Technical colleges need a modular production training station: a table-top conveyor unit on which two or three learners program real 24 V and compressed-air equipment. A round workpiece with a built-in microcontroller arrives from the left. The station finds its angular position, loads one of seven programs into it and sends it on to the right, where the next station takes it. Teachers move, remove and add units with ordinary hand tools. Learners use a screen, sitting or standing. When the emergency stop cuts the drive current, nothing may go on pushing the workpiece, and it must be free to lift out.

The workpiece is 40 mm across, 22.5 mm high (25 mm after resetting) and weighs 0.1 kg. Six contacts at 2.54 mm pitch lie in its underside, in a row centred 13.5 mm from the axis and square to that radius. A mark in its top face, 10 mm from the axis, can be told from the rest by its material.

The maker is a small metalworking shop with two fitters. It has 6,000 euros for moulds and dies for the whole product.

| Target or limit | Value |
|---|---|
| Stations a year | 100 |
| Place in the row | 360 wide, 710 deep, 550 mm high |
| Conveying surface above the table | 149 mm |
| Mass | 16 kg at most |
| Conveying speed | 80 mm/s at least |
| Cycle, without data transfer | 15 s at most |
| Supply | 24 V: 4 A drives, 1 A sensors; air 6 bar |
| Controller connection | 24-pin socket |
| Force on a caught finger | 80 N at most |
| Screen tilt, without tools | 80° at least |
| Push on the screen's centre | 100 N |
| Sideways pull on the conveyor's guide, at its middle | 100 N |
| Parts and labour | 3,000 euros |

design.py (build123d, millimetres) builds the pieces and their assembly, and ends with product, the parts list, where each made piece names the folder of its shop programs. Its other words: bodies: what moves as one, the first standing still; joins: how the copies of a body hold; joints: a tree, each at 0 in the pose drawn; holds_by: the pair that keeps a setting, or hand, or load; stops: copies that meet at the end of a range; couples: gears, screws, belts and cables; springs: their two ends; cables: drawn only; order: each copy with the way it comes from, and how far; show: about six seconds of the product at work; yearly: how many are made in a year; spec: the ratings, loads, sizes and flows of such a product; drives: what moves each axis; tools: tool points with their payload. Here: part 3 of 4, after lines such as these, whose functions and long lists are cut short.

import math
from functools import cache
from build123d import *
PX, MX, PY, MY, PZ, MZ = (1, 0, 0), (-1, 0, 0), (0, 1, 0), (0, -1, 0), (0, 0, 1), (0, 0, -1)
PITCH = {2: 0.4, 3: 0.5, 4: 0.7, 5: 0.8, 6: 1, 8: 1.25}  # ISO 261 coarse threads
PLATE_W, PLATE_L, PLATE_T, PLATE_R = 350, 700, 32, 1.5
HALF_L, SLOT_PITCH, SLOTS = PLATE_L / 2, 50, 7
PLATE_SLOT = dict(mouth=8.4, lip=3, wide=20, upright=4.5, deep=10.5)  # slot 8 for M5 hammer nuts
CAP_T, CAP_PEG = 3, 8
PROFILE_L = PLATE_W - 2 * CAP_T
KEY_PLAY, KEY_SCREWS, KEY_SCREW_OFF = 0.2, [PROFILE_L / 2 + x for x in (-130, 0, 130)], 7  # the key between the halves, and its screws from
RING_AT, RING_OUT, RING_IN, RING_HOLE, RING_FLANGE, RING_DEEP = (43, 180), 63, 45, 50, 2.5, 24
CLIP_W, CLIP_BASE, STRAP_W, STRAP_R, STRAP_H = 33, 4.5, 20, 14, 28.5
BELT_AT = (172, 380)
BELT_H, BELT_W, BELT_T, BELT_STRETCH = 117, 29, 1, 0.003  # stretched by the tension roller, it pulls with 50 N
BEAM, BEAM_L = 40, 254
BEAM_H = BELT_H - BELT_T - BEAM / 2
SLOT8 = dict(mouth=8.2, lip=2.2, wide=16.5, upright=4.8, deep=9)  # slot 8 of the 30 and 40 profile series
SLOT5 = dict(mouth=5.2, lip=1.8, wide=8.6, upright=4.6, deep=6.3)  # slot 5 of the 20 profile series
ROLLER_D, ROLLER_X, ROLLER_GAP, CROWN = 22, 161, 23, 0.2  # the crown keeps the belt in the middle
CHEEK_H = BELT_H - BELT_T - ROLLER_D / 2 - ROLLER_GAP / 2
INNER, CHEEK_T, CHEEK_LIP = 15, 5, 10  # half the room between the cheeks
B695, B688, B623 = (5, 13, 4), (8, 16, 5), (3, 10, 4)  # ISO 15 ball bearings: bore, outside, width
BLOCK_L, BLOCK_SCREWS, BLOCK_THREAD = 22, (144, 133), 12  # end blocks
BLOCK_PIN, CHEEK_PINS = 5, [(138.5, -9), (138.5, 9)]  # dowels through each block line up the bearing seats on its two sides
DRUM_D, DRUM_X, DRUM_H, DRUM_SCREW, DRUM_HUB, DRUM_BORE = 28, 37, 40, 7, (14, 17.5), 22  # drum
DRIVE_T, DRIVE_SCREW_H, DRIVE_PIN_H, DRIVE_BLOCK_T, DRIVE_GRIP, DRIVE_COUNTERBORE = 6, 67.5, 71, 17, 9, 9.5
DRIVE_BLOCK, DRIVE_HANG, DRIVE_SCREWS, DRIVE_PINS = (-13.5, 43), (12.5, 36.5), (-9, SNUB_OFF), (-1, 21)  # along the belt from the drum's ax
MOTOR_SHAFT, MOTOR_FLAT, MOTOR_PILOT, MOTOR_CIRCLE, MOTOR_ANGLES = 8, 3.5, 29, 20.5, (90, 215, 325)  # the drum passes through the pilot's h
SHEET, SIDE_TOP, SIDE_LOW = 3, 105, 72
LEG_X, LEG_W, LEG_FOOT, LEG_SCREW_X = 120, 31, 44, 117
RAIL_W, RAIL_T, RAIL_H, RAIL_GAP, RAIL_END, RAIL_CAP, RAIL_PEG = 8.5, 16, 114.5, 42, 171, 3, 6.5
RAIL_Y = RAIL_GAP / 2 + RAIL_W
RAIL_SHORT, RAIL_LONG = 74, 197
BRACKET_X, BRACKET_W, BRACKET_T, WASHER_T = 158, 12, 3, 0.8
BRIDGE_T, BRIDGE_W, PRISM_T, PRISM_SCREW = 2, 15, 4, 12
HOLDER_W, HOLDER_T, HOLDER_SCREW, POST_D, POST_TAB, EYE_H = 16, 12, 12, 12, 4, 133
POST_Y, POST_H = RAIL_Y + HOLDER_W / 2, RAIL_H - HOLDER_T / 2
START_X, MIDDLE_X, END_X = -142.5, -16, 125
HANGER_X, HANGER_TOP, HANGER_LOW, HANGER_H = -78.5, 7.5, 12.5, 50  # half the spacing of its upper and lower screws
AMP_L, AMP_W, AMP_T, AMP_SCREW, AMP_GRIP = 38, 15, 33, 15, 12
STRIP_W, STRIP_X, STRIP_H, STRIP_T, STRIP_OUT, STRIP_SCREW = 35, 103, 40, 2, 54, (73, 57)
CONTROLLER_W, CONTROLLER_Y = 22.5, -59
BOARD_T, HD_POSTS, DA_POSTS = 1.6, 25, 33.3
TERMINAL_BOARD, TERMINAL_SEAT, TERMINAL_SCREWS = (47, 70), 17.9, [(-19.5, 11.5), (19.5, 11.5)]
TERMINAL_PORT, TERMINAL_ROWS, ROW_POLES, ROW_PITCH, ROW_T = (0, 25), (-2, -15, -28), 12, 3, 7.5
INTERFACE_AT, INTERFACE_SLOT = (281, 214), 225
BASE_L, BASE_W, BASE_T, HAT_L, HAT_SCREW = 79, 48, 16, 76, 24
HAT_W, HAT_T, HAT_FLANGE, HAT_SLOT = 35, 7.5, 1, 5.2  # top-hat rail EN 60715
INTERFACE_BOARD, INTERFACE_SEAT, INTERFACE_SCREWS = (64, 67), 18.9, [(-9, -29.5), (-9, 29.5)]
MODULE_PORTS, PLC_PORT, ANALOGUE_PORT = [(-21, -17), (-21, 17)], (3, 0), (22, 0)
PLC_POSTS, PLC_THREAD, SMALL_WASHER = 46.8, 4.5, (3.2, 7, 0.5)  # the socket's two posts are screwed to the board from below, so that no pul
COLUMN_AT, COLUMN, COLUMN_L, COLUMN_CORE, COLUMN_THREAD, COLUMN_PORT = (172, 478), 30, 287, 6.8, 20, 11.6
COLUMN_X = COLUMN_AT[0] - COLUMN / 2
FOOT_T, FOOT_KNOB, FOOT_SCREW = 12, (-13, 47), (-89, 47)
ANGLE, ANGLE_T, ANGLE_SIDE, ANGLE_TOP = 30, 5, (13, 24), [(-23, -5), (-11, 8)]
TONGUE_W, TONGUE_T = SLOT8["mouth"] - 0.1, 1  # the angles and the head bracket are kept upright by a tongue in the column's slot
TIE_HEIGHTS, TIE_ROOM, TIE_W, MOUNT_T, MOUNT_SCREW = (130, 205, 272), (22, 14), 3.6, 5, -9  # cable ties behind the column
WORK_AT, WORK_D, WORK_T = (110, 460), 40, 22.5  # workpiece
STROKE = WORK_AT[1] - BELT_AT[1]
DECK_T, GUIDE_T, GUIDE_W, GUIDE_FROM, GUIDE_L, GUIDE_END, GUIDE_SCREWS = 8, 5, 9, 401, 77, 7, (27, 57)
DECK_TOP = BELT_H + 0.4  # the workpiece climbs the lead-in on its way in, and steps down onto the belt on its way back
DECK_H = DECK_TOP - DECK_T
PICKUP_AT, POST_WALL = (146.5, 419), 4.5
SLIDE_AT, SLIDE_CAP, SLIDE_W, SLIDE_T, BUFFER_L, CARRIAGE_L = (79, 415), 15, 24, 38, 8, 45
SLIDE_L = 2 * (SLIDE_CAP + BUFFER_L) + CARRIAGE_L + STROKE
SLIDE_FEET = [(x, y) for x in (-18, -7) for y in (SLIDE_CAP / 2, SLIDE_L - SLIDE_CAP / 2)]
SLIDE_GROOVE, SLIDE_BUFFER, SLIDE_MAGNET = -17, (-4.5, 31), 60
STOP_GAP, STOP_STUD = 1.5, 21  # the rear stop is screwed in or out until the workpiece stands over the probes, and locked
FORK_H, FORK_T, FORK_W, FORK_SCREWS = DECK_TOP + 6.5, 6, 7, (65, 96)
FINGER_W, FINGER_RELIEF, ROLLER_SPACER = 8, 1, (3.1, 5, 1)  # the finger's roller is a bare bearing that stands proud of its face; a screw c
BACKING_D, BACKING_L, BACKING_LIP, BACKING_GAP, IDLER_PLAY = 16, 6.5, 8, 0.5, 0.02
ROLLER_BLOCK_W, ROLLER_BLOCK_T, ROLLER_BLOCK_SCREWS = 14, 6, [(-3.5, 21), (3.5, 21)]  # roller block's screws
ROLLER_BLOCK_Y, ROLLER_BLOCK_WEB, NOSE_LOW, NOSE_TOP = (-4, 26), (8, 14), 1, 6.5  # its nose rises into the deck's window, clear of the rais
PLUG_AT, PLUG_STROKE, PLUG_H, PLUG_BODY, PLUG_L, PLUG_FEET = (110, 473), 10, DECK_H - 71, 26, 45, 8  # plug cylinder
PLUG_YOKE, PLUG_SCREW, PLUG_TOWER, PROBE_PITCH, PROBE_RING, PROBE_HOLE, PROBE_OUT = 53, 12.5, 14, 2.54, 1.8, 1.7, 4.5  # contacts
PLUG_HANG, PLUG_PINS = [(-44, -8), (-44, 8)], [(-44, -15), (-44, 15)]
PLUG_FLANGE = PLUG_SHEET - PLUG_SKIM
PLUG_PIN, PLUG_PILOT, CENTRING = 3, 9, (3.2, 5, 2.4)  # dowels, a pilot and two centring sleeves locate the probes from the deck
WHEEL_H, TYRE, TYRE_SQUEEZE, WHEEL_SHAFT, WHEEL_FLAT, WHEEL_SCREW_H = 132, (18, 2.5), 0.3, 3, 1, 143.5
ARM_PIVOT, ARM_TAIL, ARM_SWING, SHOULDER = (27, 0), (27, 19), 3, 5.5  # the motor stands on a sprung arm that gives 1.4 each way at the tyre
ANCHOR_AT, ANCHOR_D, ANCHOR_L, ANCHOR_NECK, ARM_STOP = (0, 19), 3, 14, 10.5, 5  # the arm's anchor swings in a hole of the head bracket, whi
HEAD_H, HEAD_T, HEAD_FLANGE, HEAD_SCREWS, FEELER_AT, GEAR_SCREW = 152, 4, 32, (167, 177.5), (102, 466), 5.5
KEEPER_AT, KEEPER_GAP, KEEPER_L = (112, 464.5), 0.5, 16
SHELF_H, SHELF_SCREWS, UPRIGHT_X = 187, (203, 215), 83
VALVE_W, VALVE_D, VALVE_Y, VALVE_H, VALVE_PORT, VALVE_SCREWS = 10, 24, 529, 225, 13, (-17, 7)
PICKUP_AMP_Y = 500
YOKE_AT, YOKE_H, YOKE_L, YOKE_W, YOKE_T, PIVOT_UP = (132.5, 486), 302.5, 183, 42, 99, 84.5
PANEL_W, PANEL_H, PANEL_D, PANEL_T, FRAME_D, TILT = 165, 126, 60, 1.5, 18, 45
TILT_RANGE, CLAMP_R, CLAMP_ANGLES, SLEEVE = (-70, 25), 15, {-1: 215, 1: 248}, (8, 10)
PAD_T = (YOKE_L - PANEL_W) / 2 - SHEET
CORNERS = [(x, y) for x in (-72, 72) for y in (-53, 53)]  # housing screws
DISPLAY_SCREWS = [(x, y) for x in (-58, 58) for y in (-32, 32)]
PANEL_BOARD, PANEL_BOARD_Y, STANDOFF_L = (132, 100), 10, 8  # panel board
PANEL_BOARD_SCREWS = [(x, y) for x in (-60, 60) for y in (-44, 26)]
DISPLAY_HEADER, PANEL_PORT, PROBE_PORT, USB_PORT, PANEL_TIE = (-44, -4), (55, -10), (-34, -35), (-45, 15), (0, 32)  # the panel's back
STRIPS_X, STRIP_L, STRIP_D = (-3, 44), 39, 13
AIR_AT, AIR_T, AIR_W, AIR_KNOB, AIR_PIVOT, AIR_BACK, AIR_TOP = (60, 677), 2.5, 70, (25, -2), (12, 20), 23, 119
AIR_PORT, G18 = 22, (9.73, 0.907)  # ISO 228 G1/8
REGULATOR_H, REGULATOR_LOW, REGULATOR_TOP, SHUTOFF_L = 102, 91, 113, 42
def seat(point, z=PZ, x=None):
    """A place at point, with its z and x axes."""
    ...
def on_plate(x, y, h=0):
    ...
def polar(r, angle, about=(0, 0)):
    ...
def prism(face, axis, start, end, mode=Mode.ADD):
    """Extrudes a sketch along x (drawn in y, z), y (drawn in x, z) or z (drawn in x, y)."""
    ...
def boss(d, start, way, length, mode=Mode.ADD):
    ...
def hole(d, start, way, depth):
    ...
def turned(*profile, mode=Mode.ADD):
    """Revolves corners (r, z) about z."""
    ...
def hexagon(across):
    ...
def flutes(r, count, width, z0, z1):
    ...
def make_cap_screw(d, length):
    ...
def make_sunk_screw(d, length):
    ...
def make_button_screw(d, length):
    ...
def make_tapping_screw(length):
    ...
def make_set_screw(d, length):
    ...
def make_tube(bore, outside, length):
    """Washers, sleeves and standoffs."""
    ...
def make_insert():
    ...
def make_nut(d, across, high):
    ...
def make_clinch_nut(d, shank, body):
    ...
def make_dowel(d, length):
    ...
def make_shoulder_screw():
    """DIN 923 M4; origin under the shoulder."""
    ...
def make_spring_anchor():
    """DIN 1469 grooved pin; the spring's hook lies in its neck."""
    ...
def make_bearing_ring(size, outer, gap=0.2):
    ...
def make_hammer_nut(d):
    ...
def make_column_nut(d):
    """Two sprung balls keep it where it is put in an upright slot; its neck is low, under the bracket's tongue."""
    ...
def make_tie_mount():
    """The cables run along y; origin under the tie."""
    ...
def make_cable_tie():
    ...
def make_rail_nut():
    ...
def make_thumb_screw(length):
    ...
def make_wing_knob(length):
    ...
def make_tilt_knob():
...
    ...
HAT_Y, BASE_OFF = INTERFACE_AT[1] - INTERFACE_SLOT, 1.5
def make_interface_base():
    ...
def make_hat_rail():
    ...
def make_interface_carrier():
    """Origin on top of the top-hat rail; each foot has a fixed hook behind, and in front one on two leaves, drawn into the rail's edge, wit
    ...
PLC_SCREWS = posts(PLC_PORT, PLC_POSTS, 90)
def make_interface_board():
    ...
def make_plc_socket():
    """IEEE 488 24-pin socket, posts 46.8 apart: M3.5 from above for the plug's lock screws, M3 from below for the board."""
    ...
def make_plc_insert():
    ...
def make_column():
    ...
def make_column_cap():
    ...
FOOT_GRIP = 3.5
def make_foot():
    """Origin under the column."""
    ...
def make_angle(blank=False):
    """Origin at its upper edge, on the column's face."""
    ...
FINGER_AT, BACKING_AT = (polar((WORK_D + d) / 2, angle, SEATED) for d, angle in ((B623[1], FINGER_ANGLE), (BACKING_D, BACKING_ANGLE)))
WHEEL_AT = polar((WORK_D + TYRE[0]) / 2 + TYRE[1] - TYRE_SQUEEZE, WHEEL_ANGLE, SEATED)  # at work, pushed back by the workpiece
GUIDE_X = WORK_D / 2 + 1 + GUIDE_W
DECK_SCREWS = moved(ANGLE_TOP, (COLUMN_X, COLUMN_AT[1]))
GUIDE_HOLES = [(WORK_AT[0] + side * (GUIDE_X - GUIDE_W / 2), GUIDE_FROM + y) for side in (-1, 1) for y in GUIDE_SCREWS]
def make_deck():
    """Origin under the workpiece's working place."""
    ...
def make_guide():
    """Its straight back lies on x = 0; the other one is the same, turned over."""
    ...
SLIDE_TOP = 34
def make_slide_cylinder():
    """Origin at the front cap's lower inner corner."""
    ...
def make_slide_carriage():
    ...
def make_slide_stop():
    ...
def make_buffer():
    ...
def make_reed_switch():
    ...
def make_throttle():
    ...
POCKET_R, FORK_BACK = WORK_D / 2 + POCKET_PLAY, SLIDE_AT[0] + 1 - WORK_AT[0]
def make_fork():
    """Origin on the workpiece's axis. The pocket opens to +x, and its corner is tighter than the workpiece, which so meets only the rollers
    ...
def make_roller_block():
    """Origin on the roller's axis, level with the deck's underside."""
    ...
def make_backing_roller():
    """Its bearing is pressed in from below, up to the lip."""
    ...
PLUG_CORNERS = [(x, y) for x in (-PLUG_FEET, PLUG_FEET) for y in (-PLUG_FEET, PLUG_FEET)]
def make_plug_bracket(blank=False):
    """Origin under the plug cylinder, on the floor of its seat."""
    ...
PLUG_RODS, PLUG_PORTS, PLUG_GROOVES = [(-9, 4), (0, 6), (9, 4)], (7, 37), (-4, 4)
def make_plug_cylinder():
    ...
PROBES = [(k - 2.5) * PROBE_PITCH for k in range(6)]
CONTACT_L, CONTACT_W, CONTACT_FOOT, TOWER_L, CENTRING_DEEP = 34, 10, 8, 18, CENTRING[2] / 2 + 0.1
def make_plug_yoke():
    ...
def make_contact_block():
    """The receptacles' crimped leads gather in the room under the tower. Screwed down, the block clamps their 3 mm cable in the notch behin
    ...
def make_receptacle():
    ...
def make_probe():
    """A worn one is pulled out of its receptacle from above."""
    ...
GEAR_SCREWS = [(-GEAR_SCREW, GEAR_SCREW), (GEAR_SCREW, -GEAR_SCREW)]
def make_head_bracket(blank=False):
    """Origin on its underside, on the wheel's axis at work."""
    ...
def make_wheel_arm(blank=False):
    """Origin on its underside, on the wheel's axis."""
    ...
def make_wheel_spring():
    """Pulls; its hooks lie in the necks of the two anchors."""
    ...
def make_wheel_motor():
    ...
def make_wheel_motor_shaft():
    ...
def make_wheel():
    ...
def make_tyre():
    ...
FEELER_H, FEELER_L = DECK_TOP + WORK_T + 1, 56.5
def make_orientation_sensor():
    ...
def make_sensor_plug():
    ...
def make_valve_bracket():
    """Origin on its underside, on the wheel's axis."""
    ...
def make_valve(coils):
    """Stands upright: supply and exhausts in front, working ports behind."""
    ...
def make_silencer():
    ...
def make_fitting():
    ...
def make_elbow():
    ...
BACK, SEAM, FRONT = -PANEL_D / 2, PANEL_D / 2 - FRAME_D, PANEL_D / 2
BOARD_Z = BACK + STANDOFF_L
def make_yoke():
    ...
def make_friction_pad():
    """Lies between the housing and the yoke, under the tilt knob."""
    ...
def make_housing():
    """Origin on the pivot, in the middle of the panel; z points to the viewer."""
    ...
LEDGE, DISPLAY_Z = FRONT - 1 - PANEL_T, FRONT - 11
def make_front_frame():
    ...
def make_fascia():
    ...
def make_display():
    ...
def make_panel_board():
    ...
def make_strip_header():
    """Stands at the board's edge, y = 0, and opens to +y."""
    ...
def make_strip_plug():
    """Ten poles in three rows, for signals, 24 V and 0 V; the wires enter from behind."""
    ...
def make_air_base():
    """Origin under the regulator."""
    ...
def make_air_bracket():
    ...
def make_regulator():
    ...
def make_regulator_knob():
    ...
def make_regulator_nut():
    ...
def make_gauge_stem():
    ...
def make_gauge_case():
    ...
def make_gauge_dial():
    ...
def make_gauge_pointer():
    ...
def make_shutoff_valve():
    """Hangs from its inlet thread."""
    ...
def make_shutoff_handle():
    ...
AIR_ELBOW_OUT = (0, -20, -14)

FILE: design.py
def make_air_elbow():
    with BuildPart() as p:
        turned((0, 6), (G18[0] / 2, 6), (G18[0] / 2, 0), (6.5, 0), (6.5, AIR_ELBOW_OUT[2] - 6.5, 4), (0, AIR_ELBOW_OUT[2] - 6.5))
        boss(12, (0, 0, AIR_ELBOW_OUT[2]), MY, -AIR_ELBOW_OUT[1] - 2)
        boss(13, AIR_ELBOW_OUT, PY, 2)
        hole(6, AIR_ELBOW_OUT, PY, 12)
    return p.part


SPLITTER_L, SPLITTER_OFF = 28, 4


def make_splitter():
    """A 6 mm stem with two sockets for 4 mm tube."""
    with BuildPart() as p:
        boss(6, (0, 0, -12), PZ, 28)
        boss(7, (0, 0, 1), PZ, 19)
        with BuildSketch(Plane.XY.offset(19)):
            SlotCenterToCenter(2 * SPLITTER_OFF, 2 * SPLITTER_OFF)
        extrude(amount=SPLITTER_L - 19)
        for x in (-SPLITTER_OFF, SPLITTER_OFF):
            hole(4.1, (x, 0, SPLITTER_L), MZ, 3)
    return p.part


COUPLING_HEX, COUPLING_STEM, COUPLING_L, COUPLING_BORE = 5, 8, 15, 5  # quick coupling DN 5, series 21


def make_air_coupling():
    """The open plug, in the regulator's inlet; the hose's socket locks in its groove."""
    r, bore, tip = COUPLING_STEM / 2, COUPLING_BORE / 2, -COUPLING_HEX - COUPLING_L
    with BuildPart() as p:
        prism(hexagon(13), "z", -COUPLING_HEX, 0)
        turned((0, 7), (G18[0] / 2, 7), (G18[0] / 2, -1), (r, -1), (r, tip + 10), (r - 0.8, tip + 9.2), (r - 0.8, tip + 7.6), (r, tip + 6.8), (r, tip + 5), (r - 0.8, tip + 4), (r - 0.8, tip), (0, tip))
        hole(2 * bore, (0, 0, tip), PZ, 7 - tip)
    return p.part


def make_hose_socket():
    """Ends the supply hose, and shuts it when its sleeve is drawn back and it is pulled off the plug."""
    mouth = -COUPLING_HEX - 1.5
    with BuildPart() as p:
        turned((0, mouth), (7.5, mouth), (8, mouth - 0.5), (8, mouth - 3), (7.2, mouth - 4), (7.2, mouth - 8), (8, mouth - 9), (8, mouth - 16), (5, mouth - 16), (5, mouth - 34), (2.4, mouth - 34), (2.4, mouth - 39), (0, mouth - 39))
        flutes(8, 20, 0.6, mouth - 16, mouth - 9)
        prism(hexagon(14), "z", mouth - 25, mouth - 17)
        prism(hexagon(12), "z", mouth - 34, mouth - 27)
        hole(COUPLING_STEM, (0, 0, mouth), MZ, COUPLING_L - 1.5)
        hole(3.5, (0, 0, mouth - 39), PZ, 8)
        with Locations((0, 0, -COUPLING_HEX - COUPLING_L + 8.2)), PolarLocations(COUPLING_STEM / 2 + 0.3, 3):  # the locking balls
            Sphere(1)
    return p.part


# ---------------------------------------------------------------- places
def under(place, slot):
    """The slot nut's place, from the place of a screw on a profile's face."""
    return place * Pos(0, 0, -slot["lip"])


def up(place, z):
    return place * Pos(0, 0, z)


def both_ends(*places):
    return [BELT * Rot(0, 0, turn) * place for turn in (0, 180) for place in places]


BELT = on_plate(*BELT_AT)
ROLLER_PLACES = [BELT * seat((x, 0, h), PY) for x, h in ROLLERS]
DRUM = BELT * seat((DRUM_X, 0, DRUM_H), PY)
MOTOR = BELT * Pos(DRUM_X, INNER + DRIVE_T, DRUM_H)
TENSION = BELT * seat((TENSION_AT[0], 0, TENSION_AT[1]), PY)
TENSION_SCREWS = [TENSION * seat((0, 0, way[2] * (INNER + DRIVE_T)), way) for way in (MZ, PZ)]
BEARING_PLACES = [up(place, z) for place in ROLLER_PLACES for z in (-BEARING_Y - B695[2], BEARING_Y)] + [up(DRUM, -BEARING_Y - B695[2])]
END_BLOCKS = both_ends(seat((-BEAM_L / 2, 0, BEAM_H), MY))
DRIVE = BELT * seat((DRUM_X, 0, BEAM_H - BEAM / 2), MY)
SIDES = [(-1, MY), (1, PY)]
SIDE_SCREWS = both_ends(*[seat((-LEG_SCREW_X, side * BEAM / 2, BEAM_H), way) for side, way in SIDES])
DRIVE_HANGERS = [BELT * seat((DRUM_X + x, 0, BEAM_H - BEAM / 2), MZ) for x in DRIVE_HANG]
HANGERS = [BELT * seat((HANGER_X, -BEAM / 2, HANGER_H), MY, PX), BELT * seat((HANGER_X, BEAM / 2, HANGER_H), PY, MX)]
HANGER_SCREWS = [place * Pos(x, BEAM_H - HANGER_H) for place in HANGERS for x in (-HANGER_TOP, HANGER_TOP)]
BRACKETS = [BELT * seat((x, side * BEAM / 2, CHEEK_H), PZ, (side, 0, 0)) for x, side in ((-BRACKET_X, -1), (BRACKET_X, -1), (-BRACKET_X, 1), (0, 1), (BRACKET_X, 1))]
BRACKET_BEAM = BELT * seat((0, BEAM / 2, BEAM_H), PY)
RAIL_SCREWS = [BELT * seat((x, side * RAIL_Y, RAIL_H), (0, side, 0), MX if x > 0 else PX) for x, side in ((-BRACKET_X, -1), (BRACKET_X, -1), (-BRACKET_X, 1), (0, 1), (BRACKET_X, 1))]
RAIL_HEADS = [up(place, BRACKET_T) for place in RAIL_SCREWS[:4]] + [up(RAIL_SCREWS[4], BRACKET_T + BRIDGE_T)]
RAIL_ENDS = [(-RAIL_END, -1, -1), (RAIL_END, -1, 1), (-RAIL_END, 1, -1), (RAIL_SHORT - RAIL_END, 1, 1), (RAIL_END - RAIL_LONG, 1, -1), (RAIL_END, 1, 1)]
EYES = [(START_X, 1, 1), (MIDDLE_X, -1, -1), (END_X, -1, 1), (END_X, 1, 1)]  # x, side of the belt, way that the holder points
HOLDERS = [BELT * seat((x, side * POST_Y, RAIL_H), (0, 0, side * way), (way, 0, 0)) for x, side, way in EYES]
HOLDER_SCREWS = [place * seat((HOLDER_SCREW, -HOLDER_W / 2, 0), PY) for place in HOLDERS]
POSTS = [BELT * seat((x, side * POST_Y, POST_H), PZ, (side, 0, 0)) for x, side, _ in EYES]
WIDE_POSTS, THIN_POSTS = [*POSTS[:2], on_plate(*PICKUP_AT, POST_H) * Rot(0, 0, -45)], POSTS[2:]
EYE = seat((0, 0, EYE_H - POST_H), MY)
STOP = BELT * Pos(BRACKET_X, 0, RAIL_H + RAIL_T / 2)
STRIP = BELT * Pos(STRIP_X, -INNER - DRIVE_T, STRIP_H)
CONTROLLER = BELT * Pos(STRIP_X, CONTROLLER_Y, STRIP_H)
CONTROLLER_TERMINALS = [CONTROLLER * Pos(x, 0, z) * Rot(0, 0, turn) for x, turn in ((CONTROLLER_ENDS[0] + 7, 180), (CONTROLLER_ENDS[1] - 7, 0)) for z in CONTROLLER_TIERS]
CARRIER = up(HANGERS[0], SHEET)
TERMINAL = up(CARRIER, TERMINAL_SEAT + BOARD_T)
PICKUP_AMP = on_plate(UPRIGHT_X, PICKUP_AMP_Y, VALVE_H) * seat((0, 0, 0), MX, MY)
AMPLIFIERS = [up(HANGERS[1], SHEET + k * AMP_W) for k in range(3)] + [PICKUP_AMP]
BASE = on_plate(INTERFACE_AT[0] + BASE_OFF, INTERFACE_SLOT)
HAT = BASE * Pos(0, HAT_Y, BASE_T)
INTERFACE_CARRIER = on_plate(*INTERFACE_AT, BASE_T + HAT_T)
INTERFACE = up(INTERFACE_CARRIER, INTERFACE_SEAT + BOARD_T)
PLC_WASHERS = [INTERFACE * seat((*at, -BOARD_T), MZ) for at in PLC_SCREWS]
CLIPS = [on_plate(152, SLOT_Y[3]), on_plate(22, SLOT_Y[5]) * Rot(0, 0, 90)]

FOOT = on_plate(*COLUMN_AT)
ANGLE_HEIGHTS = (DECK_H, YOKE_H)
COLUMN_SCREWS = [on_plate(COLUMN_X, COLUMN_AT[1], h) * seat((0, 0, 0), MX, PZ) for h in (*[top - z for top in ANGLE_HEIGHTS for z in ANGLE_SIDE], *HEAD_SCREWS, *SHELF_SCREWS)]
SLIDE = on_plate(*SLIDE_AT, DECK_TOP)
FORK = on_plate(*WORK_AT, FORK_H)
BACKING = on_plate(*BACKING_AT, DECK_H)
IDLERS = [up(BACKING, NOSE_TOP), on_plate(*FINGER_AT, FORK_H + FORK_T)]
IDLER_BEARINGS = [up(place, ROLLER_SPACER[2]) for place in IDLERS]
PLUG = on_plate(*PLUG_AT, PLUG_H)
HEAD = on_plate(*WHEEL_AT, HEAD_H)
ARM_AXLE = HEAD * Pos(*ARM_PIVOT, HEAD_T)
ARM = ARM_AXLE * Rot(0, 0, ARM_SWING) * Pos(-ARM_PIVOT[0], -ARM_PIVOT[1])  # at rest on its stop
WHEEL = up(ARM, WHEEL_H - HEAD_H - HEAD_T)
ANCHORS = [ARM * Pos(*ARM_TAIL, -HEAD_T), HEAD * Pos(*ANCHOR_AT)]
SPRING = ANCHORS[1] * seat((ANCHOR_D / 2, 0, ANCHOR_NECK), PX)
GEAR = up(ARM, SHEET)
FEELER = on_plate(*FEELER_AT, FEELER_H)
VALVES = [on_plate(UPRIGHT_X + SHEET + (k + 0.5) * VALVE_W, VALVE_Y, VALVE_H) for k in range(2)]
SUPPLY_ELBOWS = [place * seat((0, -VALVE_D / 2, 0), MY) for place in VALVES]
OUTLETS = [place * seat((0, VALVE_D / 2, z), PY) for place in VALVES for z in (-VALVE_PORT, VALVE_PORT)]

THROTTLES = [SLIDE * Pos(SLIDE_GROOVE, SLIDE_CAP / 2, SLIDE_T), SLIDE * Pos(SLIDE_GROOVE, SLIDE_L - SLIDE_CAP / 2, SLIDE_T) * Rot(0, 0, -90), *[PLUG * seat((0, PLUG_BODY / 2, z), PY, PZ) for z in PLUG_PORTS]]
SUPPLY_THROTTLES = [OUTLETS[2], OUTLETS[3] * Rot(0, 0, 180)]
REEDS = [SLIDE * Pos(SLIDE_GROOVE, SLIDE_MAGNET + y, SLIDE_TOP) for y in (0, STROKE)] + [PLUG * seat((PLUG_BODY / 2 + 2, y, z), PX, PY) for y, z in zip(PLUG_GROOVES, (17, 27))]

YOKE = on_plate(*YOKE_AT, YOKE_H)
PANEL = up(YOKE, PIVOT_UP) * Rot(TILT, 0, 0)
PIVOTS = [PANEL * seat((side * PANEL_W / 2, 0, 0), (side, 0, 0), (0, *polar(1, angle - TILT))) for side, angle in CLAMP_ANGLES.items()]
CLAMPS = [place * Pos(CLAMP_R, 0) for place in PIVOTS]
PANEL_PCB = PANEL * Pos(0, PANEL_BOARD_Y, BOARD_Z)
STRIPS = [PANEL_PCB * Pos(x, PANEL_BOARD[1] / 2, BOARD_T) for x in STRIPS_X]
SOCKETS = [*[INTERFACE * Pos(*at) * Rot(0, 0, 90) for at in MODULE_PORTS], PANEL_PCB * Pos(*PANEL_PORT) * Rot(0, 0, 90) * Rot(0, 180, 0), TERMINAL * Pos(*TERMINAL_PORT)]
PROBE_SOCKET = PANEL_PCB * Pos(*PROBE_PORT) * Rot(0, 180, 0)
TIES = [*[on_plate(COLUMN_AT[0], COLUMN_AT[1] + COLUMN / 2, h) * seat((0, 0, 0), PY, MX) for h in TIE_HEIGHTS], PANEL * Pos(*PANEL_TIE, BACK) * Rot(0, 180, 0)]
TIE_SCREWS = [place * Pos(0, MOUNT_SCREW) for place in TIES]

AIR = on_plate(*AIR_AT)
GAUGE = AIR * seat((0, -12, REGULATOR_H), MY)
AIR_INLET, SHUTOFF = (AIR * Pos(x, 0, REGULATOR_LOW) for x in (-AIR_PORT, AIR_PORT))
AIR_ELBOW = up(SHUTOFF, -SHUTOFF_L)
SPLITTER = AIR_ELBOW * seat(AIR_ELBOW_OUT, MY) * Rot(0, 0, 45)
AIR_SCREWS = [AIR * Pos(side * AIR_KNOB[0], AIR_KNOB[1]) for side in (-1, 1)]
LEG_KNOBS = [on_plate(BELT_AT[0] + x, HALF_L + SLOT_Y[0]) for x in (-LEG_X, LEG_X)]
PLATE_NUTS = [*LEG_KNOBS, FOOT * Pos(*FOOT_SCREW), FOOT * Pos(*FOOT_KNOB), BASE, CLIPS[0], CLIPS[1] * Rot(0, 0, -90)]

if __name__ == "__main__":
    assembly = Compound(children=[
        Pos(CAP_T, 0, PLATE_T / 2) * make_front_plate(),  # Front plate half-1
        Pos(PLATE_W - CAP_T, PLATE_L, PLATE_T / 2) * Rot(0, 0, 180) * make_rear_plate(),  # Rear plate half-1
        Pos(CAP_T, HALF_L, PLATE_T / 2) * make_plate_key(),  # Plate key-1
        *[seat((CAP_T + x, HALF_L + y, 0), MZ) * make_sunk_screw(4, 16) for x in KEY_SCREWS for y in (-KEY_SCREW_OFF, KEY_SCREW_OFF)],  # Plate key screw
        *[Pos(PLATE_W / 2, HALF_L, PLATE_T / 2) * Rot(*turn) * Pos(PROFILE_L / 2, -HALF_L) * make_edge_cap() for turn in ((0, 0, 0), (0, 180, 0), (180, 0, 0), (0, 0, 180))],  # Edge cap
        on_plate(*RING_AT) * make_cable_ring(),  # Cable ring-1
        *[under(place, PLATE_SLOT) * make_hammer_nut(5) for place in PLATE_NUTS],  # Plate nut
        *[under(place, PLATE_SLOT) * make_hammer_nut(4) for place in AIR_SCREWS],  # Air unit nut
        *[place * make_clip_base() for place in CLIPS],  # Clip base
        *[up(place, CLIP_BASE) * make_sunk_screw(5, 12) for place in CLIPS],  # Clip screw
        *[place * make_clip_strap() for place in CLIPS],  # Clip strap

        up(BELT, BEAM_H) * make_beam(),  # Beam-1
        *[under(place, SLOT8) * make_hammer_nut(5) for place in SIDE_SCREWS + DRIVE_HANGERS],  # Beam nut
        *[under(place, SLOT8) * make_hammer_nut(4) for place in [*HANGER_SCREWS, BRACKET_BEAM]],  # Hanger nut
        DRIVE * make_drive_block(),  # Drive block-1
        *[DRIVE * Pos(*at, -20) * make_dowel(BLOCK_PIN, 40) for at in DRIVE_BLOCK_PINS],  # Drive dowel
        *[up(place, DRIVE_GRIP) * make_cap_screw(5, 16) for place in DRIVE_HANGERS],  # Drive block screw
        BELT * seat((DRUM_X, -INNER - DRIVE_T, DRUM_H), PY, MX) * make_drive_plate(),  # Drive plate-1
        MOTOR * seat((0, 0, 0), MY) * make_motor_plate(),  # Motor plate-1
        *[BELT * seat((DRUM_X + x, side * (INNER + DRIVE_T + STRIP_T * (x > 0 > side)), DRIVE_SCREW_H), way) * make_cap_screw(4, 16) for side, way in SIDES for x in DRIVE_SCREWS],  # Drive plate screw
        MOTOR * make_belt_motor(),  # Belt motor-1
        MOTOR * make_belt_motor_shaft(),  # Belt motor shaft-1
        *[MOTOR * seat((0, 0, 0), MY) * Pos(*at, DRIVE_T) * make_sunk_screw(4, 12) for at in MOTOR_SCREWS],  # Motor screw
        DRUM * make_drum(),  # Drum-1
        DRUM * seat((MOTOR_FLAT + 10, 0, DRUM_SCREW), PX) * make_set_screw(4, 10),  # Drum set screw-1
        TENSION * make_tension_roller(),  # Tension roller-1
        TENSION * make_tension_axle(),  # Tension axle-1
        *[up(TENSION, z) * make_bearing_ring(B688, False) for z in (-BELT_W / 2, TENSION_SEAT)],  # Tension bearing inner ring
        *[up(TENSION, z) * make_bearing_ring(B688, True) for z in (-BELT_W / 2, TENSION_SEAT)],  # Tension bearing outer ring
        *[place * make_tube(4.3, 9, WASHER_T) for place in TENSION_SCREWS],  # Tension washer
        *[up(place, WASHER_T) * make_cap_screw(4, 16) for place in TENSION_SCREWS],  # Tension screw
        *[place * make_roller() for place in ROLLER_PLACES],  # Roller
        *[place * make_bearing_ring(B695, False) for place in BEARING_PLACES],  # Bearing inner ring
        *[place * make_bearing_ring(B695, True) for place in BEARING_PLACES],  # Bearing outer ring
        *[place * make_end_block() for place in END_BLOCKS],  # End block
        *[place * Pos(*at, -17.5) * make_dowel(BLOCK_PIN, 35) for place in END_BLOCKS for at in END_BLOCK_PINS],  # Cheek dowel
        *[place * make_cheek() for place in both_ends(*[seat((-ROLLER_X, side * BEAM / 2, CHEEK_H), (0, -side, 0)) for side in (-1, 1)])],  # Cheek
        BELT * make_belt(),  # Belt-1
        *[place * make_leg() for place in both_ends(Pos(-LEG_X, -BEAM / 2))],  # Leg
        *[place * make_side_plate() for place in both_ends(Pos(-LEG_X, BEAM / 2))],  # Side plate
        *[place * make_sunk_screw(4, 16) for place in both_ends(*[seat((-x, side * (BEAM / 2 + SHEET), CHEEK_H), way) for side, way in SIDES for x in BLOCK_SCREWS])],  # Cheek screw
        *[up(place, SHEET) * make_cap_screw(5, 10) for place in SIDE_SCREWS],  # Side plate screw
        *[up(place, SHEET) * Rot(0, 0, -45) * make_wing_knob(10) for place in LEG_KNOBS],  # Leg knob
        *[place * make_rail_bracket() for place in BRACKETS],  # Rail bracket
        *[place * seat((0, BRACKET_T, 0), PY) * make_cap_screw(4, 8) for place in BRACKETS[:3] + BRACKETS[4:]],  # Bracket screw
        up(BRACKET_BEAM, BRACKET_T) * make_cap_screw(4, 8),  # Beam bracket screw-1
        BELT * seat((RAIL_END, -RAIL_Y, RAIL_H), PZ, MX) * make_rail(2 * RAIL_END),  # Front rail-1
        BELT * Pos(-RAIL_END, RAIL_Y, RAIL_H) * make_rail(RAIL_SHORT),  # Short rail-1
        BELT * Pos(RAIL_END - RAIL_LONG, RAIL_Y, RAIL_H) * make_rail(RAIL_LONG),  # Long rail-1
        *[BELT * seat((x, side * RAIL_Y, RAIL_H), (0, 0, side * way), (way, 0, 0)) * make_rail_cap() for x, side, way in RAIL_ENDS],  # Rail cap
        *[under(place, SLOT5) * make_rail_nut() for place in RAIL_SCREWS + HOLDER_SCREWS],  # Rail nut
        *[place * make_cap_screw(4, 8) for place in RAIL_HEADS[:4]],  # Rail screw
        RAIL_HEADS[4] * make_cap_screw(4, 10),  # Stop screw-1
        STOP * make_stop_bridge(),  # Stop bridge-1
        STOP * make_stop_prism(),  # Stop prism-1
        *[STOP * Pos(0, y, BRIDGE_T) * make_cap_screw(4, 6) for y in (-PRISM_SCREW, PRISM_SCREW)],  # Prism screw
        *[place * make_sensor_holder() for place in HOLDERS],  # Sensor holder
        *[up(place, HOLDER_GRIP) * make_cap_screw(4, 16) for place in HOLDER_SCREWS],  # Holder screw
        *[place * make_sensor_post(6) for place in WIDE_POSTS],  # Diffuse sensor post
        *[place * make_sensor_post(4) for place in THIN_POSTS],  # Light barrier post
        *[place * EYE * make_fibre_head(6) for place in WIDE_POSTS],  # Diffuse fibre head
        *[place * EYE * make_fibre_head(4) for place in THIN_POSTS],  # Light barrier head
        *[up(place * EYE, z) * make_nut(6, 10, 3) for place in WIDE_POSTS for z in (-POST_TAB / 2 - 3, POST_TAB / 2)],  # Diffuse head nut
        *[up(place * EYE, z) * make_nut(4, 7, 2) for place in THIN_POSTS for z in (-POST_TAB / 2 - 2, POST_TAB / 2)],  # Barrier head nut
        *[place * make_hanger() for place in HANGERS],  # Hanger
        *[up(place, SHEET) * make_button_screw(4, 10) for place in HANGER_SCREWS],  # Hanger screw
        *[place * make_amplifier() for place in AMPLIFIERS],  # Fibre amplifier
        *[place * seat(AMP_PLUG, PX) * Pos(0, 0, 1) * make_amplifier_plug() for place in AMPLIFIERS],  # Amplifier plug
        *[AMPLIFIERS[2] * Pos(x, 0, AMP_GRIP) * make_cap_screw(3, 45) for x in (-HANGER_LOW, HANGER_LOW)],  # Amplifier screw
        *[PICKUP_AMP * Pos(x, 0, AMP_GRIP) * make_cap_screw(3, 16) for x in (-HANGER_LOW, HANGER_LOW)],  # Pickup amplifier screw
        STRIP * make_controller_bracket(),  # Controller bracket-1
        BELT * seat((STRIP_SCREW[0], -INNER - DRIVE_T - STRIP_T, STRIP_SCREW[1]), MY) * make_cap_screw(4, 6),  # Controller bracket screw-1
        CONTROLLER * make_controller(),  # Motor controller-1
        *[place * make_controller_terminal() for place in CONTROLLER_TERMINALS],  # Controller terminal
        CARRIER * make_terminal_carrier(),  # Terminal carrier-1
        *[CARRIER * Pos(x, 0, 2.5) * make_button_screw(3, 6) for x in (-HANGER_LOW, HANGER_LOW)],  # Carrier screw
        up(CARRIER, TERMINAL_SEAT) * make_terminal_board(),  # Terminal board-1
        TERMINAL * Pos(0, TERMINAL_ROWS[0]) * make_terminal_row(),  # Signal terminals-1
        TERMINAL * Pos(0, TERMINAL_ROWS[1]) * make_terminal_row(),  # Plus terminals-1
        TERMINAL * Pos(0, TERMINAL_ROWS[2]) * make_terminal_row(),  # Minus terminals-1
        *[place * Pos(*at) * make_tapping_screw(9.5) for place, screws in ((TERMINAL, TERMINAL_SCREWS), (INTERFACE, INTERFACE_SCREWS)) for at in screws],  # Board screw

        BASE * make_interface_base(),  # Interface base-1
        up(BASE, 8) * make_cap_screw(5, 16),  # Interface base screw-1
        HAT * make_hat_rail(),  # Top-hat rail-1
        *[HAT * Pos(x, 0, 1) * make_tapping_screw(9.5) for x in (-HAT_SCREW, HAT_SCREW)],  # Top-hat rail screw
        INTERFACE_CARRIER * make_interface_carrier(),  # Interface carrier-1
        up(INTERFACE_CARRIER, INTERFACE_SEAT) * make_interface_board(),  # Interface board-1
        *[place * make_d_socket(HD_POSTS) for place in SOCKETS],  # Module socket
        *[up(place, SOCKET_BASE) * make_angled_plug(10) for place in SOCKETS[:3]],  # Module plug
        up(SOCKETS[3], SOCKET_BASE) * make_straight_plug(),  # Conveyor plug-1
        INTERFACE * Pos(*ANALOGUE_PORT) * Rot(0, 0, 90) * make_d_socket(DA_POSTS),  # Analogue socket-1
        INTERFACE * Pos(*PLC_PORT) * Rot(0, 0, 90) * make_plc_socket(),  # PLC socket-1
        INTERFACE * Pos(*PLC_PORT) * Rot(0, 0, 90) * make_plc_insert(),  # PLC socket insert-1
        *[place * make_tube(*SMALL_WASHER) for place in PLC_WASHERS],  # PLC socket washer
        *[up(place, SMALL_WASHER[2]) * make_cap_screw(3, 6) for place in PLC_WASHERS],  # PLC socket screw

        FOOT * make_foot(),  # Column foot-1
        FOOT * Pos(COLUMN_PORT, COLUMN_PORT, 0.5) * make_dowel(4, 16),  # Column dowel-1
        up(FOOT, FOOT_T) * make_column(),  # Column-1
        FOOT * seat((0, 0, FOOT_T - FOOT_GRIP), MZ) * make_cap_screw(8, 20),  # Column screw-1
        up(FOOT, FOOT_T + COLUMN_L) * make_column_cap(),  # Column cap-1
        FOOT * Pos(*FOOT_KNOB, FOOT_T) * make_wing_knob(20),  # Foot knob-1
        FOOT * Pos(*FOOT_SCREW, FOOT_T) * make_cap_screw(5, 20),  # Foot screw-1
        *[under(place, SLOT8) * make_column_nut(5) for place in COLUMN_SCREWS],  # Column nut
        *[under(place, SLOT8) * Rot(0, 0, 90) * make_column_nut(4) for place in TIE_SCREWS[:3]],  # Tie mount nut
        *[place * make_tie_mount() for place in TIES],  # Tie mount
        *[up(place, MOUNT_T) * make_sunk_screw(4, 10) for place in TIE_SCREWS],  # Tie mount screw
        *[place * make_cable_tie() for place in TIES],  # Cable tie
        *[on_plate(COLUMN_X, COLUMN_AT[1], h) * make_angle() for h in ANGLE_HEIGHTS],  # Angle
        *[up(place, ANGLE_T - TONGUE_T) * make_cap_screw(5, 12) for place in COLUMN_SCREWS[:4]],  # Angle screw
        *[up(place, t) * make_cap_screw(5, 10) for place, t in zip(COLUMN_SCREWS[4:], [HEAD_T - TONGUE_T] * 2 + [SHEET] * 2)],  # Head screw
        on_plate(*WORK_AT, DECK_H) * make_deck(),  # Deck-1
        *[on_plate(*at, DECK_TOP) * make_sunk_screw(4, 12) for at in DECK_SCREWS],  # Deck screw
        *[on_plate(WORK_AT[0] + side * GUIDE_X, GUIDE_FROM, DECK_TOP + GUIDE_T / 2) * Rot(0, 90 + 90 * side, 0) * make_guide() for side in (-1, 1)],  # Guide
        *[on_plate(*at, DECK_H) * Rot(180, 0, 0) * make_cap_screw(3, 12) for at in GUIDE_HOLES],  # Guide screw
        on_plate(*PICKUP_AT, DECK_H + DECK_T / 2) * seat((POST_D / 2 + 4, 0, 0), PX) * make_set_screw(3, 4),  # Post set screw-1
        SLIDE * make_slide_cylinder(),  # Slide cylinder-1
        SLIDE * make_slide_carriage(),  # Slide carriage-1
        *[SLIDE * seat((x, y, -DECK_T), MZ) * make_cap_screw(4, 16) for x, y in SLIDE_FEET],  # Slide screw
        SLIDE * seat((SLIDE_BUFFER[0], SLIDE_CAP, SLIDE_BUFFER[1]), PY) * make_buffer(),  # Buffer-1
        SLIDE * seat((SLIDE_BUFFER[0], SLIDE_L - SLIDE_CAP - STOP_GAP, SLIDE_BUFFER[1]), MY) * make_slide_stop(),  # Slide stop-1
        SLIDE * seat((SLIDE_BUFFER[0], SLIDE_L, SLIDE_BUFFER[1]), PY) * make_nut(4, 7, 3.2),  # Slide stop nut-1
        FORK * make_fork(),  # Fork-1
        *[FORK * seat((-POCKET_R, y, FORK_T / 2), PX) * make_cap_screw(3, 16) for y in FORK_SCREWS],  # Fork screw
        *[place * make_reed_switch() for place in REEDS],  # Reed switch
        *[place * make_throttle() for place in THROTTLES],  # Throttle valve
        BACKING * make_roller_block(),  # Roller block-1
        *[BACKING * seat((x, y, -ROLLER_BLOCK_T), MZ) * make_cap_screw(3, 12) for x, y in ROLLER_BLOCK_SCREWS],  # Roller block screw
        up(IDLERS[0], BACKING_GAP) * make_backing_roller(),  # Backing roller-1
        *[place * make_tube(*ROLLER_SPACER) for place in IDLERS],  # Idler spacer
        *[place * make_bearing_ring(B623, False) for place in IDLER_BEARINGS],  # Idler bearing inner ring
        *[place * make_bearing_ring(B623, True, IDLER_PLAY) for place in IDLER_BEARINGS],  # Idler bearing outer ring
        *[up(place, B623[2]) * make_button_screw(3, 10) for place in IDLER_BEARINGS],  # Idler screw
        PLUG * make_plug_bracket(),  # Plug bracket-1
        *[PLUG * Pos(x, y, DECK_H - PLUG_H - PLUG_FLANGE) * make_dowel(PLUG_PIN, 10) for x, y in PLUG_PINS],  # Plug dowel
        *[PLUG * seat((x, y, DECK_H - PLUG_H - PLUG_FLANGE), MZ) * make_cap_screw(4, 10) for x, y in PLUG_HANG],  # Plug bracket screw
        PLUG * make_plug_cylinder(),  # Plug cylinder-1
        PLUG * make_plug_yoke(),  # Plug yoke-1
        *[PLUG * seat((x, y, -PLUG_FLANGE), MZ) * make_cap_screw(4, 10) for x, y in PLUG_CORNERS],  # Plug cylinder screw
        up(PLUG, PLUG_YOKE) * make_contact_block(),  # Contact block-1
        *[PLUG * Pos(x, 0, PLUG_YOKE + CONTACT_FOOT) * make_cap_screw(3, 14) for x in (-PLUG_SCREW, PLUG_SCREW)],  # Contact block screw
        *[PLUG * Pos(x, 0, PLUG_YOKE - CENTRING[2] / 2) * make_tube(*CENTRING) for x in (-PLUG_SCREW, PLUG_SCREW)],  # Centring sleeve
        *[PLUG * Pos(x, 0, PLUG_YOKE + PLUG_TOWER) * make_receptacle() for x in PROBES],  # Probe receptacle
        *[PLUG * Pos(x, 0, PLUG_YOKE + PLUG_TOWER) * make_probe() for x in PROBES],  # Spring probe
        HEAD * make_head_bracket(),  # Head bracket-1
        ARM * make_wheel_arm(),  # Wheel arm-1
        ARM_AXLE * make_shoulder_screw(),  # Arm screw-1
        *[place * make_spring_anchor() for place in ANCHORS],  # Spring anchor
        SPRING * make_wheel_spring(),  # Wheel spring-1
        GEAR * make_wheel_motor(),  # Wheel motor-1
        GEAR * make_wheel_motor_shaft(),  # Wheel motor shaft-1
        *[ARM * seat((x, y, 0), MZ) * make_cap_screw(2, 6) for x, y in GEAR_SCREWS],  # Wheel motor screw
        WHEEL * make_wheel(),  # Aligning wheel-1
        WHEEL * make_tyre(),  # Tyre-1
        WHEEL * seat((WHEEL_FLAT + 3, 0, WHEEL_SCREW_H - WHEEL_H), PX) * make_set_screw(3, 3),  # Wheel set screw-1
        on_plate(*KEEPER_AT, DECK_TOP + WORK_T + KEEPER_GAP + KEEPER_L) * make_set_screw(5, KEEPER_L),  # Keeper screw-1
        on_plate(*KEEPER_AT, HEAD_H) * Rot(180, 0, 0) * make_nut(5, 8, 4.7),  # Keeper nut-1
        FEELER * make_orientation_sensor(),  # Orientation sensor-1
        on_plate(*FEELER_AT, HEAD_H + HEAD_T) * make_tube(8, 10.5, 2),  # Sensor ring nut-1
        up(FEELER, FEELER_L) * make_sensor_plug(),  # Sensor plug-1
        on_plate(*WHEEL_AT, SHELF_H) * make_valve_bracket(),  # Valve bracket-1
        VALVES[0] * make_valve(1),  # Plug valve-1
        VALVES[1] * make_valve(2),  # Slide valve-1

        *[VALVES[1] * seat((VALVE_W / 2, 0, z), PX) * make_cap_screw(3, 25) for z in VALVE_SCREWS],  # Valve screw
        *[place * seat((0, -VALVE_D / 2, z), MY, PZ) * make_silencer() for place in VALVES for z in (-VALVE_PORT, VALVE_PORT)],  # Silencer
        *[place * make_elbow() for place in SUPPLY_ELBOWS],  # Supply elbow
        *[place * make_fitting() for place in OUTLETS[:2]],  # Valve fitting
        *[place * make_throttle() for place in SUPPLY_THROTTLES],  # Supply throttle

        YOKE * make_yoke(),  # Yoke-1
        on_plate(*DECK_SCREWS[0], YOKE_H + SHEET) * make_thumb_screw(8),  # Yoke knob-1
        on_plate(*DECK_SCREWS[1], YOKE_H + SHEET) * make_button_screw(4, 8),  # Yoke screw-1
        PANEL * make_housing(),  # Panel housing-1
        *[place * seat((0, 0, -PANEL_T), MZ) * make_clinch_nut(4, 5.4, 7.9) for place in PIVOTS],  # Pivot nut
        *[place * seat((0, 0, -PANEL_T), MZ) * make_clinch_nut(5, 6.4, 8.7) for place in CLAMPS],  # Clamp nut
        *[place * make_friction_pad() for place in PIVOTS],  # Friction pad
        *[place * make_tube(4.3, *SLEEVE) for place in PIVOTS],  # Pivot sleeve
        *[up(place, SLEEVE[1]) * make_button_screw(4, 16) for place in PIVOTS],  # Pivot screw
        *[up(place, PAD_T + SHEET) * make_tilt_knob() for place in CLAMPS],  # Tilt knob
        *[PANEL_PCB * Pos(x, y, -STANDOFF_L) * make_tube(3, 4.2, STANDOFF_L) for x, y in PANEL_BOARD_SCREWS],  # Standoff
        up(TIE_SCREWS[3], -PANEL_T) * Rot(180, 0, 0) * make_clinch_nut(4, 5.4, 7.9),  # Tie clinch nut-1
        PROBE_SOCKET * make_d_socket(HD_POSTS, 9),  # Probe socket-1
        up(PROBE_SOCKET, SOCKET_BASE) * make_angled_plug(6),  # Probe plug-1
        PANEL_PCB * Pos(*USB_PORT) * Rot(0, 180, 0) * make_usb_socket(),  # USB socket-1
        PANEL_PCB * make_panel_board(),  # Panel board-1
        *[PANEL_PCB * Pos(x, y, BOARD_T) * make_button_screw(3, 6) for x, y in PANEL_BOARD_SCREWS],  # Panel board screw
        *[place * make_strip_header() for place in STRIPS],  # Strip header
        *[place * make_strip_plug() for place in STRIPS],  # Terminal strip
        PANEL * make_front_frame(),  # Front frame-1
        *[PANEL * seat((x, y, BACK + PANEL_T), MZ) * make_insert() for x, y in CORNERS],  # Frame insert
        *[PANEL * seat((x, y, BACK), MZ) * make_button_screw(3, 8) for x, y in CORNERS],  # Housing screw
        up(PANEL, LEDGE) * make_fascia(),  # Fascia-1
        up(PANEL, DISPLAY_Z) * make_display(),  # Touch display-1
        *[PANEL * seat((x, y, DISPLAY_Z - BOARD_T), MZ) * make_tapping_screw(9.5) for x, y in DISPLAY_SCREWS],  # Display screw

        AIR * make_air_base(),  # Air unit base-1
        AIR * make_air_bracket(),  # Air unit bracket-1
        *[up(place, AIR_T) * make_thumb_screw(10) for place in AIR_SCREWS],  # Air base knob
        *[AIR * seat((x, *AIR_PIVOT), PX) * make_thumb_screw(8) for x in (2 * AIR_T - AIR_W / 2, AIR_W / 2)],  # Air bracket knob
        *[AIR * seat((x, *AIR_PIVOT), MX) * make_clinch_nut(4, 5.4, 7.9) for x in (-AIR_W / 2, AIR_W / 2 - 2 * AIR_T)],  # Air bracket nut
        AIR * make_regulator(),  # Regulator-1
        up(AIR, AIR_TOP + 5) * make_regulator_knob(),  # Regulator knob-1
        up(AIR, AIR_TOP) * make_regulator_nut(),  # Regulator nut-1
        GAUGE * make_gauge_stem(),  # Gauge stem-1
        GAUGE * make_gauge_case(),  # Gauge case-1
        GAUGE * make_gauge_dial(),  # Gauge dial-1
        GAUGE * Rot(0, 0, 135) * make_gauge_pointer(),  # Gauge pointer-1
        SHUTOFF * make_shutoff_valve(),  # Shut-off valve-1
        SHUTOFF * make_shutoff_handle(),  # Shut-off handle-1
        AIR_ELBOW * make_air_elbow(),  # Air elbow-1
        SPLITTER * make_splitter(),  # Air splitter-1
        AIR_INLET * make_air_coupling(),  # Air coupling-1
        AIR_INLET * make_hose_socket(),  # Hose socket-1
    ])


# ---------------------------------------------------------------- the product
ALUMINIUM, STEEL, TEAL, GREY = "aluminium", "stainless steel", "#06485c plastic", "#666666 plastic"
PROFILE, MILLED, STAINLESS, BENT, ACETAL = "aluminium 6063-T6", "aluminium 6061-T6", "stainless steel 304", "aluminium 5052-H32", "acetal (POM)"
MADE = {
    (PROFILE, ALUMINIUM): ["Front plate half", "Rear plate half", "Plate key", "Beam", "Front rail", "Short rail", "Long rail", "Column", "Angle"],
    (MILLED, ALUMINIUM): ["Cheek", "End block", "Drive block", "Drive plate", "Motor plate", "Roller", "Drum", "Tension roller", "Tension axle", "Diffuse sensor post", "Light barrier post", "Column foot", "Aligning wheel"],
    (STAINLESS, STEEL): ["Leg", "Side plate", "Rail bracket", "Stop bridge", "Stop prism", "Hanger", "Controller bracket", "Wheel arm", "Valve bracket", "Yoke", "Air unit base", "Air unit bracket"],
    (MILLED, "#505052 aluminium"): ["Roller block"],
    (BENT, ALUMINIUM): ["Deck", "Guide", "Fork", "Head bracket", "Plug bracket"],
    (BENT, "#c6c6c6 paint"): ["Panel housing"],
    (BENT, "#f1f1f7 paint"): ["Fascia"],
    (ACETAL, "white plastic"): ["Friction pad"],
    (ACETAL, "#505052 plastic"): ["Contact block"],
    ("brass C360", "brass"): ["Backing roller"],
    ("spring steel", "zinc steel"): ["Wheel spring"],
    ("ABS", TEAL): ["Edge cap"],
    ("PA12", TEAL): ["Cable ring", "Clip base", "Rail cap", "Sensor holder", "Interface base", "Column cap"],
    ("PA12", GREY): ["Terminal carrier", "Interface carrier"],
    ("PA12", "#e8e8e8 plastic"): ["Front frame"],
    ("FR4", "#14d074 plastic"): ["Terminal board", "Interface board", "Panel board"],
}
STANDARD = {
    "ISO4762 M2x6": ["Wheel motor screw"], "ISO4762 M3x6": ["PLC socket screw"], "ISO4762 M3x12": ["Guide screw", "Roller block screw"], "ISO4762 M3x14": ["Contact block screw"], "ISO4762 M3x16": ["Pickup amplifier screw", "Fork screw"],
    "ISO4762 M3x25": ["Valve screw"], "ISO4762 M3x45": ["Amplifier screw"], "ISO4762 M4x6": ["Controller bracket screw", "Prism screw"],
    "ISO4762 M4x8": ["Bracket screw", "Beam bracket screw", "Rail screw"], "ISO4762 M4x10": ["Stop screw", "Plug bracket screw", "Plug cylinder screw"],
    "ISO4762 M4x16": ["Drive plate screw", "Tension screw", "Holder screw", "Slide screw"], "ISO4762 M5x10": ["Side plate screw", "Head screw"], "ISO4762 M5x12": ["Angle screw"],
    "ISO4762 M5x16": ["Drive block screw", "Interface base screw"], "ISO4762 M5x20": ["Foot screw"], "ISO4762 M8x20": ["Column screw"],
    "ISO10642 M4x10": ["Tie mount screw"], "ISO10642 M4x12": ["Motor screw", "Deck screw"], "ISO10642 M4x16": ["Cheek screw", "Plate key screw"], "ISO10642 M5x12": ["Clip screw"],
    "ISO7380 M3x6": ["Carrier screw", "Panel board screw"], "ISO7380 M3x8": ["Housing screw"], "ISO7380 M3x10": ["Idler screw"], "ISO7380 M4x8": ["Yoke screw"], "ISO7380 M4x10": ["Hanger screw"], "ISO7380 M4x16": ["Pivot screw"],
    "ISO4026 M3x3": ["Wheel set screw"], "ISO4026 M3x4": ["Post set screw"], "ISO4026 M4x10": ["Drum set screw"], "ISO4026 M5x16": ["Keeper screw"], "ISO4032 M4": ["Slide stop nut"], "ISO4032 M5": ["Keeper nut"],
    "TAPPING 2.9x9.5": ["Display screw", "Board screw", "Top-hat rail screw"], "ISO7089 M3": ["PLC socket washer"], "ISO7089 M4": ["Tension washer"], "ISO4035 M6x0.75": ["Diffuse head nut"], "ISO4035 M4x0.5": ["Barrier head nut"],
    "ISO2338 3x10": ["Plug dowel"], "ISO2338 4x16": ["Column dowel"], "ISO2338 5x35": ["Cheek dowel"], "ISO2338 5x40": ["Drive dowel"],
    "CLINCH M4": ["Pivot nut", "Tie clinch nut"], "CLINCH M5": ["Clamp nut"], "STANDOFF M3x8": ["Standoff"], "INSERT M3x5": ["Frame insert"],
    "BEARING 695": ["Bearing inner ring", "Bearing outer ring"], "BEARING 688": ["Tension bearing inner ring", "Tension bearing outer ring"], "BEARING 623": ["Idler bearing inner ring", "Idler bearing outer ring"],
}


def thread(d, start, way, length, male=False, pitch=None):
    return {"male": male, "d": d, "pitch": pitch or PITCH[d], "from": list(start), "to": [a + length * b for a, b in zip(start, way)]}


def unit(name, material, finish, grams, *threads):
    return {"bought": name, "material": material, "finish": finish, "grams": grams, **({"threads": list(threads)} if threads else {})}


def pipe(start, way, length, male=False):
    return thread(G18[0], start, way, length, male, G18[1])


def hammer_nut(d):
    return unit(f"hammer nut for profile 30, slot 8, M{d}, steel", "mild steel", "zinc steel", 3.6, thread(d, (0, 0, 1.6), MZ, 5.8))


def column_nut(d):
    return unit(f"T-slot nut for profile 30, slot 8, M{d}, short, drop-in with sprung balls, steel", "mild steel", "zinc steel", 4, thread(d, (0, 0, 0.8), MZ, 5))


def thumb_screw(length):
    return unit(f"knurled knob M4 x {length}, plastic head 16", "PA6 on steel", "#262626 plastic", 3, thread(4, (0, 0, 0), MZ, length, True))


def wing_knob(length):
    return unit(f"wing knob M5 x {length}, plastic head 28", "PA6 on steel", "#626262 plastic", 7, thread(5, (0, 0, 0), MZ, length, True))


def valve_ports():
    return [thread(5, (0, -VALVE_D / 2, z), PY, 5) for z in (-VALVE_PORT, 0, VALVE_PORT)] + [thread(5, (0, VALVE_D / 2, z), MY, 5) for z in (-VALVE_PORT, VALVE_PORT)]


M5_STUD = thread(5, (0, 0, 0), MZ, 4, True)
BELT_MOTOR = "worm gear motor 24 V 1.5 A, 62:1, 65 rpm, 1 N m, can 40 mm, shaft 8 mm"
WHEEL_MOTOR = "miniature spur gear motor 24 V 0.1 A, 250:1, 26 rpm, 0.1 N m, can 16 mm"
SLIDE_UNIT = "rodless air cylinder 10 x 80 with plain-bearing guide, magnetic piston, 47 N at 6 bar"
PLUG_UNIT = "compact air cylinder 12 x 10 with guide rods and yoke, magnetic piston, 68 N at 6 bar"
CONTROLLER_UNIT = "reversing DC motor controller 24 V 4 A with adjustable current limit, 16 terminals, for 35 mm rail"
REGULATOR_UNIT, GAUGE_UNIT = "filter regulator G1/8, 0.5 to 7 bar", "regulator manometer, black case 39, 0 to 10 bar, G1/8 behind"
SHUTOFF_UNIT, PLC_UNIT = "3/2 hand shut-off valve G1/8 on a swivelling stud, venting", "24-pin IEEE 488 socket, upright, for boards, with threaded posts"
COUPLING_UNIT = "quick coupling DN 5, 10 bar: open plug with G1/8 male thread, and self-closing socket for the 6 mm supply hose"
UNITS = {
    "Plate nut": hammer_nut(5), "Beam nut": hammer_nut(5), "Air unit nut": hammer_nut(4), "Hanger nut": hammer_nut(4), "Column nut": column_nut(5), "Tie mount nut": column_nut(4),
    "Rail nut": unit("T-slot nut for profile, slot 5, M4, drop-in with ball, steel", "mild steel", "zinc steel", 2.4, thread(4, (0, 0, 0.8), MZ, 4.5)),
    "Leg knob": wing_knob(10), "Foot knob": wing_knob(20), "Yoke knob": thumb_screw(8), "Air base knob": thumb_screw(10), "Air bracket knob": thumb_screw(8),
    "Tilt knob": unit("knurled knob M5 x 16, plastic head 20", "PA6 on steel", "#666666 plastic", 6, thread(5, (0, 0, 0), MZ, 16, True)),
    "Air bracket nut": unit("self-clinching nut M4 for stainless sheet to HRB 90, hardened stainless steel, for a 5.4 hole", "stainless steel", STEEL, 0.65, thread(4, (0, 0, 2), MZ, 2.9)),
    "Pivot sleeve": unit("spacer sleeve 4.3 x 8 x 10, steel", "mild steel", "zinc steel", 2.8),
    "Tyre": unit("O-ring NBR 70, cord 2.5, bore 17 stretched to 18", "rubber", "black rubber", 0.4),
    "Tie mount": unit("cable tie mount for an M4 countersunk screw", "PA6", "#dcdcdc plastic", 1.2),
    "Cable tie": {**unit("cable tie 3.6 mm, nylon", "PA6", "#dcdcdc plastic", 0.4), "flexible": True},
    "Arm screw": unit("slotted shoulder screw DIN 923 M4 x 2.5", "mild steel", "zinc steel", 2, thread(4, (0, 0, 0), MZ, 5, True)),
    "Spring anchor": unit("grooved pin with neck DIN 1469 3 x 14", "mild steel", "zinc steel", 0.75),
    "Centring sleeve": unit("centring sleeve 3.2 x 5 h7 x 2.4, steel", "stainless steel", STEEL, 0.2),
    "Idler spacer": unit("spacer ring for bearing inner rings 3.1 x 5 x 1, steel", "stainless steel", STEEL, 0.1),
    "Clip strap": {**unit("hook-and-loop strap 20 mm", "fabric", TEAL, 2), "flexible": True},
    "Top-hat rail": unit("top-hat rail EN 60715 35 x 7.5, 76 long", "galvanised steel", "zinc steel", 27),
    "Belt": unit(f"endless flat conveyor belt 29 x 1, {belt_loop(0).length / (1 + BELT_STRETCH):.0f} round, PU on polyester fabric", "rubber", "#03566f rubber", 28),
    "Belt motor": unit(BELT_MOTOR, "steel and zinc", "zinc steel", 470, *[thread(4, (x, 0, z), PY, 9) for x, z in MOTOR_SCREWS]),
    "Belt motor shaft": unit(BELT_MOTOR, "steel", "steel", 15),
    "Motor controller": unit(CONTROLLER_UNIT, "PA6", "#8a8c88 plastic", 85), "Controller terminal": unit(CONTROLLER_UNIT, "PA6", "#c08a1a plastic", 4),
    "Diffuse fibre head": unit("diffuse fibre-optic head M6 x 0.75, with high-flex fibres, least bend radius 4", "nickel-plated brass", "nickel", 4, thread(6, (0, 0, 9), MZ, 18, True, 0.75)),
    "Light barrier head": unit("through-beam fibre-optic head M4 x 0.5, with a high-flex fibre, least bend radius 4", "brass", "copper", 2, thread(4, (0, 0, 9), MZ, 18, True, 0.5)),
    "Fibre amplifier": unit("fibre-optic amplifier 24 V 25 mA, PNP, M8 plug", "ABS", "#05384a plastic", 22, thread(8, AMP_PLUG, PX, 6, True, 1)),
    "Amplifier plug": unit("M8 sensor plug, 3 poles, moulded on", "TPU", "#1414a8 plastic", 3, thread(8, (0, 0, 0), PZ, 5, False, 1)),
    "Signal terminals": unit("spring terminal row, 12 poles, pitch 3, 6 A, white", "PA6", "white plastic", 5),
    "Plus terminals": unit("spring terminal row, 12 poles, pitch 3, 6 A, red", "PA6", "#b00a1e plastic", 5),
    "Minus terminals": unit("spring terminal row, 12 poles, pitch 3, 6 A, blue", "PA6", "#0aa8e8 plastic", 5),
    "Module socket": unit("D-sub HD socket, 15 poles, turned contacts 5 A, upright, for boards", "steel and PBT", "zinc steel", 7),
    "Analogue socket": unit("D-sub socket, 15 poles, upright, for boards", "steel and PBT", "zinc steel", 9),
    "Module plug": unit("D-sub HD plug, 15 poles, turned contacts 5 A, angled, with jack screws, moulded on its cable", "PVC", "#c4c4c4 plastic", 16),
    "Conveyor plug": unit("D-sub HD plug, 15 poles, turned contacts 5 A, straight, with jack screws, moulded on its cable", "PVC", "#c4c4c4 plastic", 18),
    "Probe socket": unit("D-sub socket, 9 poles, upright, for boards", "steel and PBT", "zinc steel", 7),
    "Probe plug": unit("D-sub plug, 9 poles, angled, with jack screws, moulded on its cable", "PVC", "#c4c4c4 plastic", 15),
    "USB socket": unit("USB socket type B, upright, for boards", "steel and PBT", "nickel", 4),
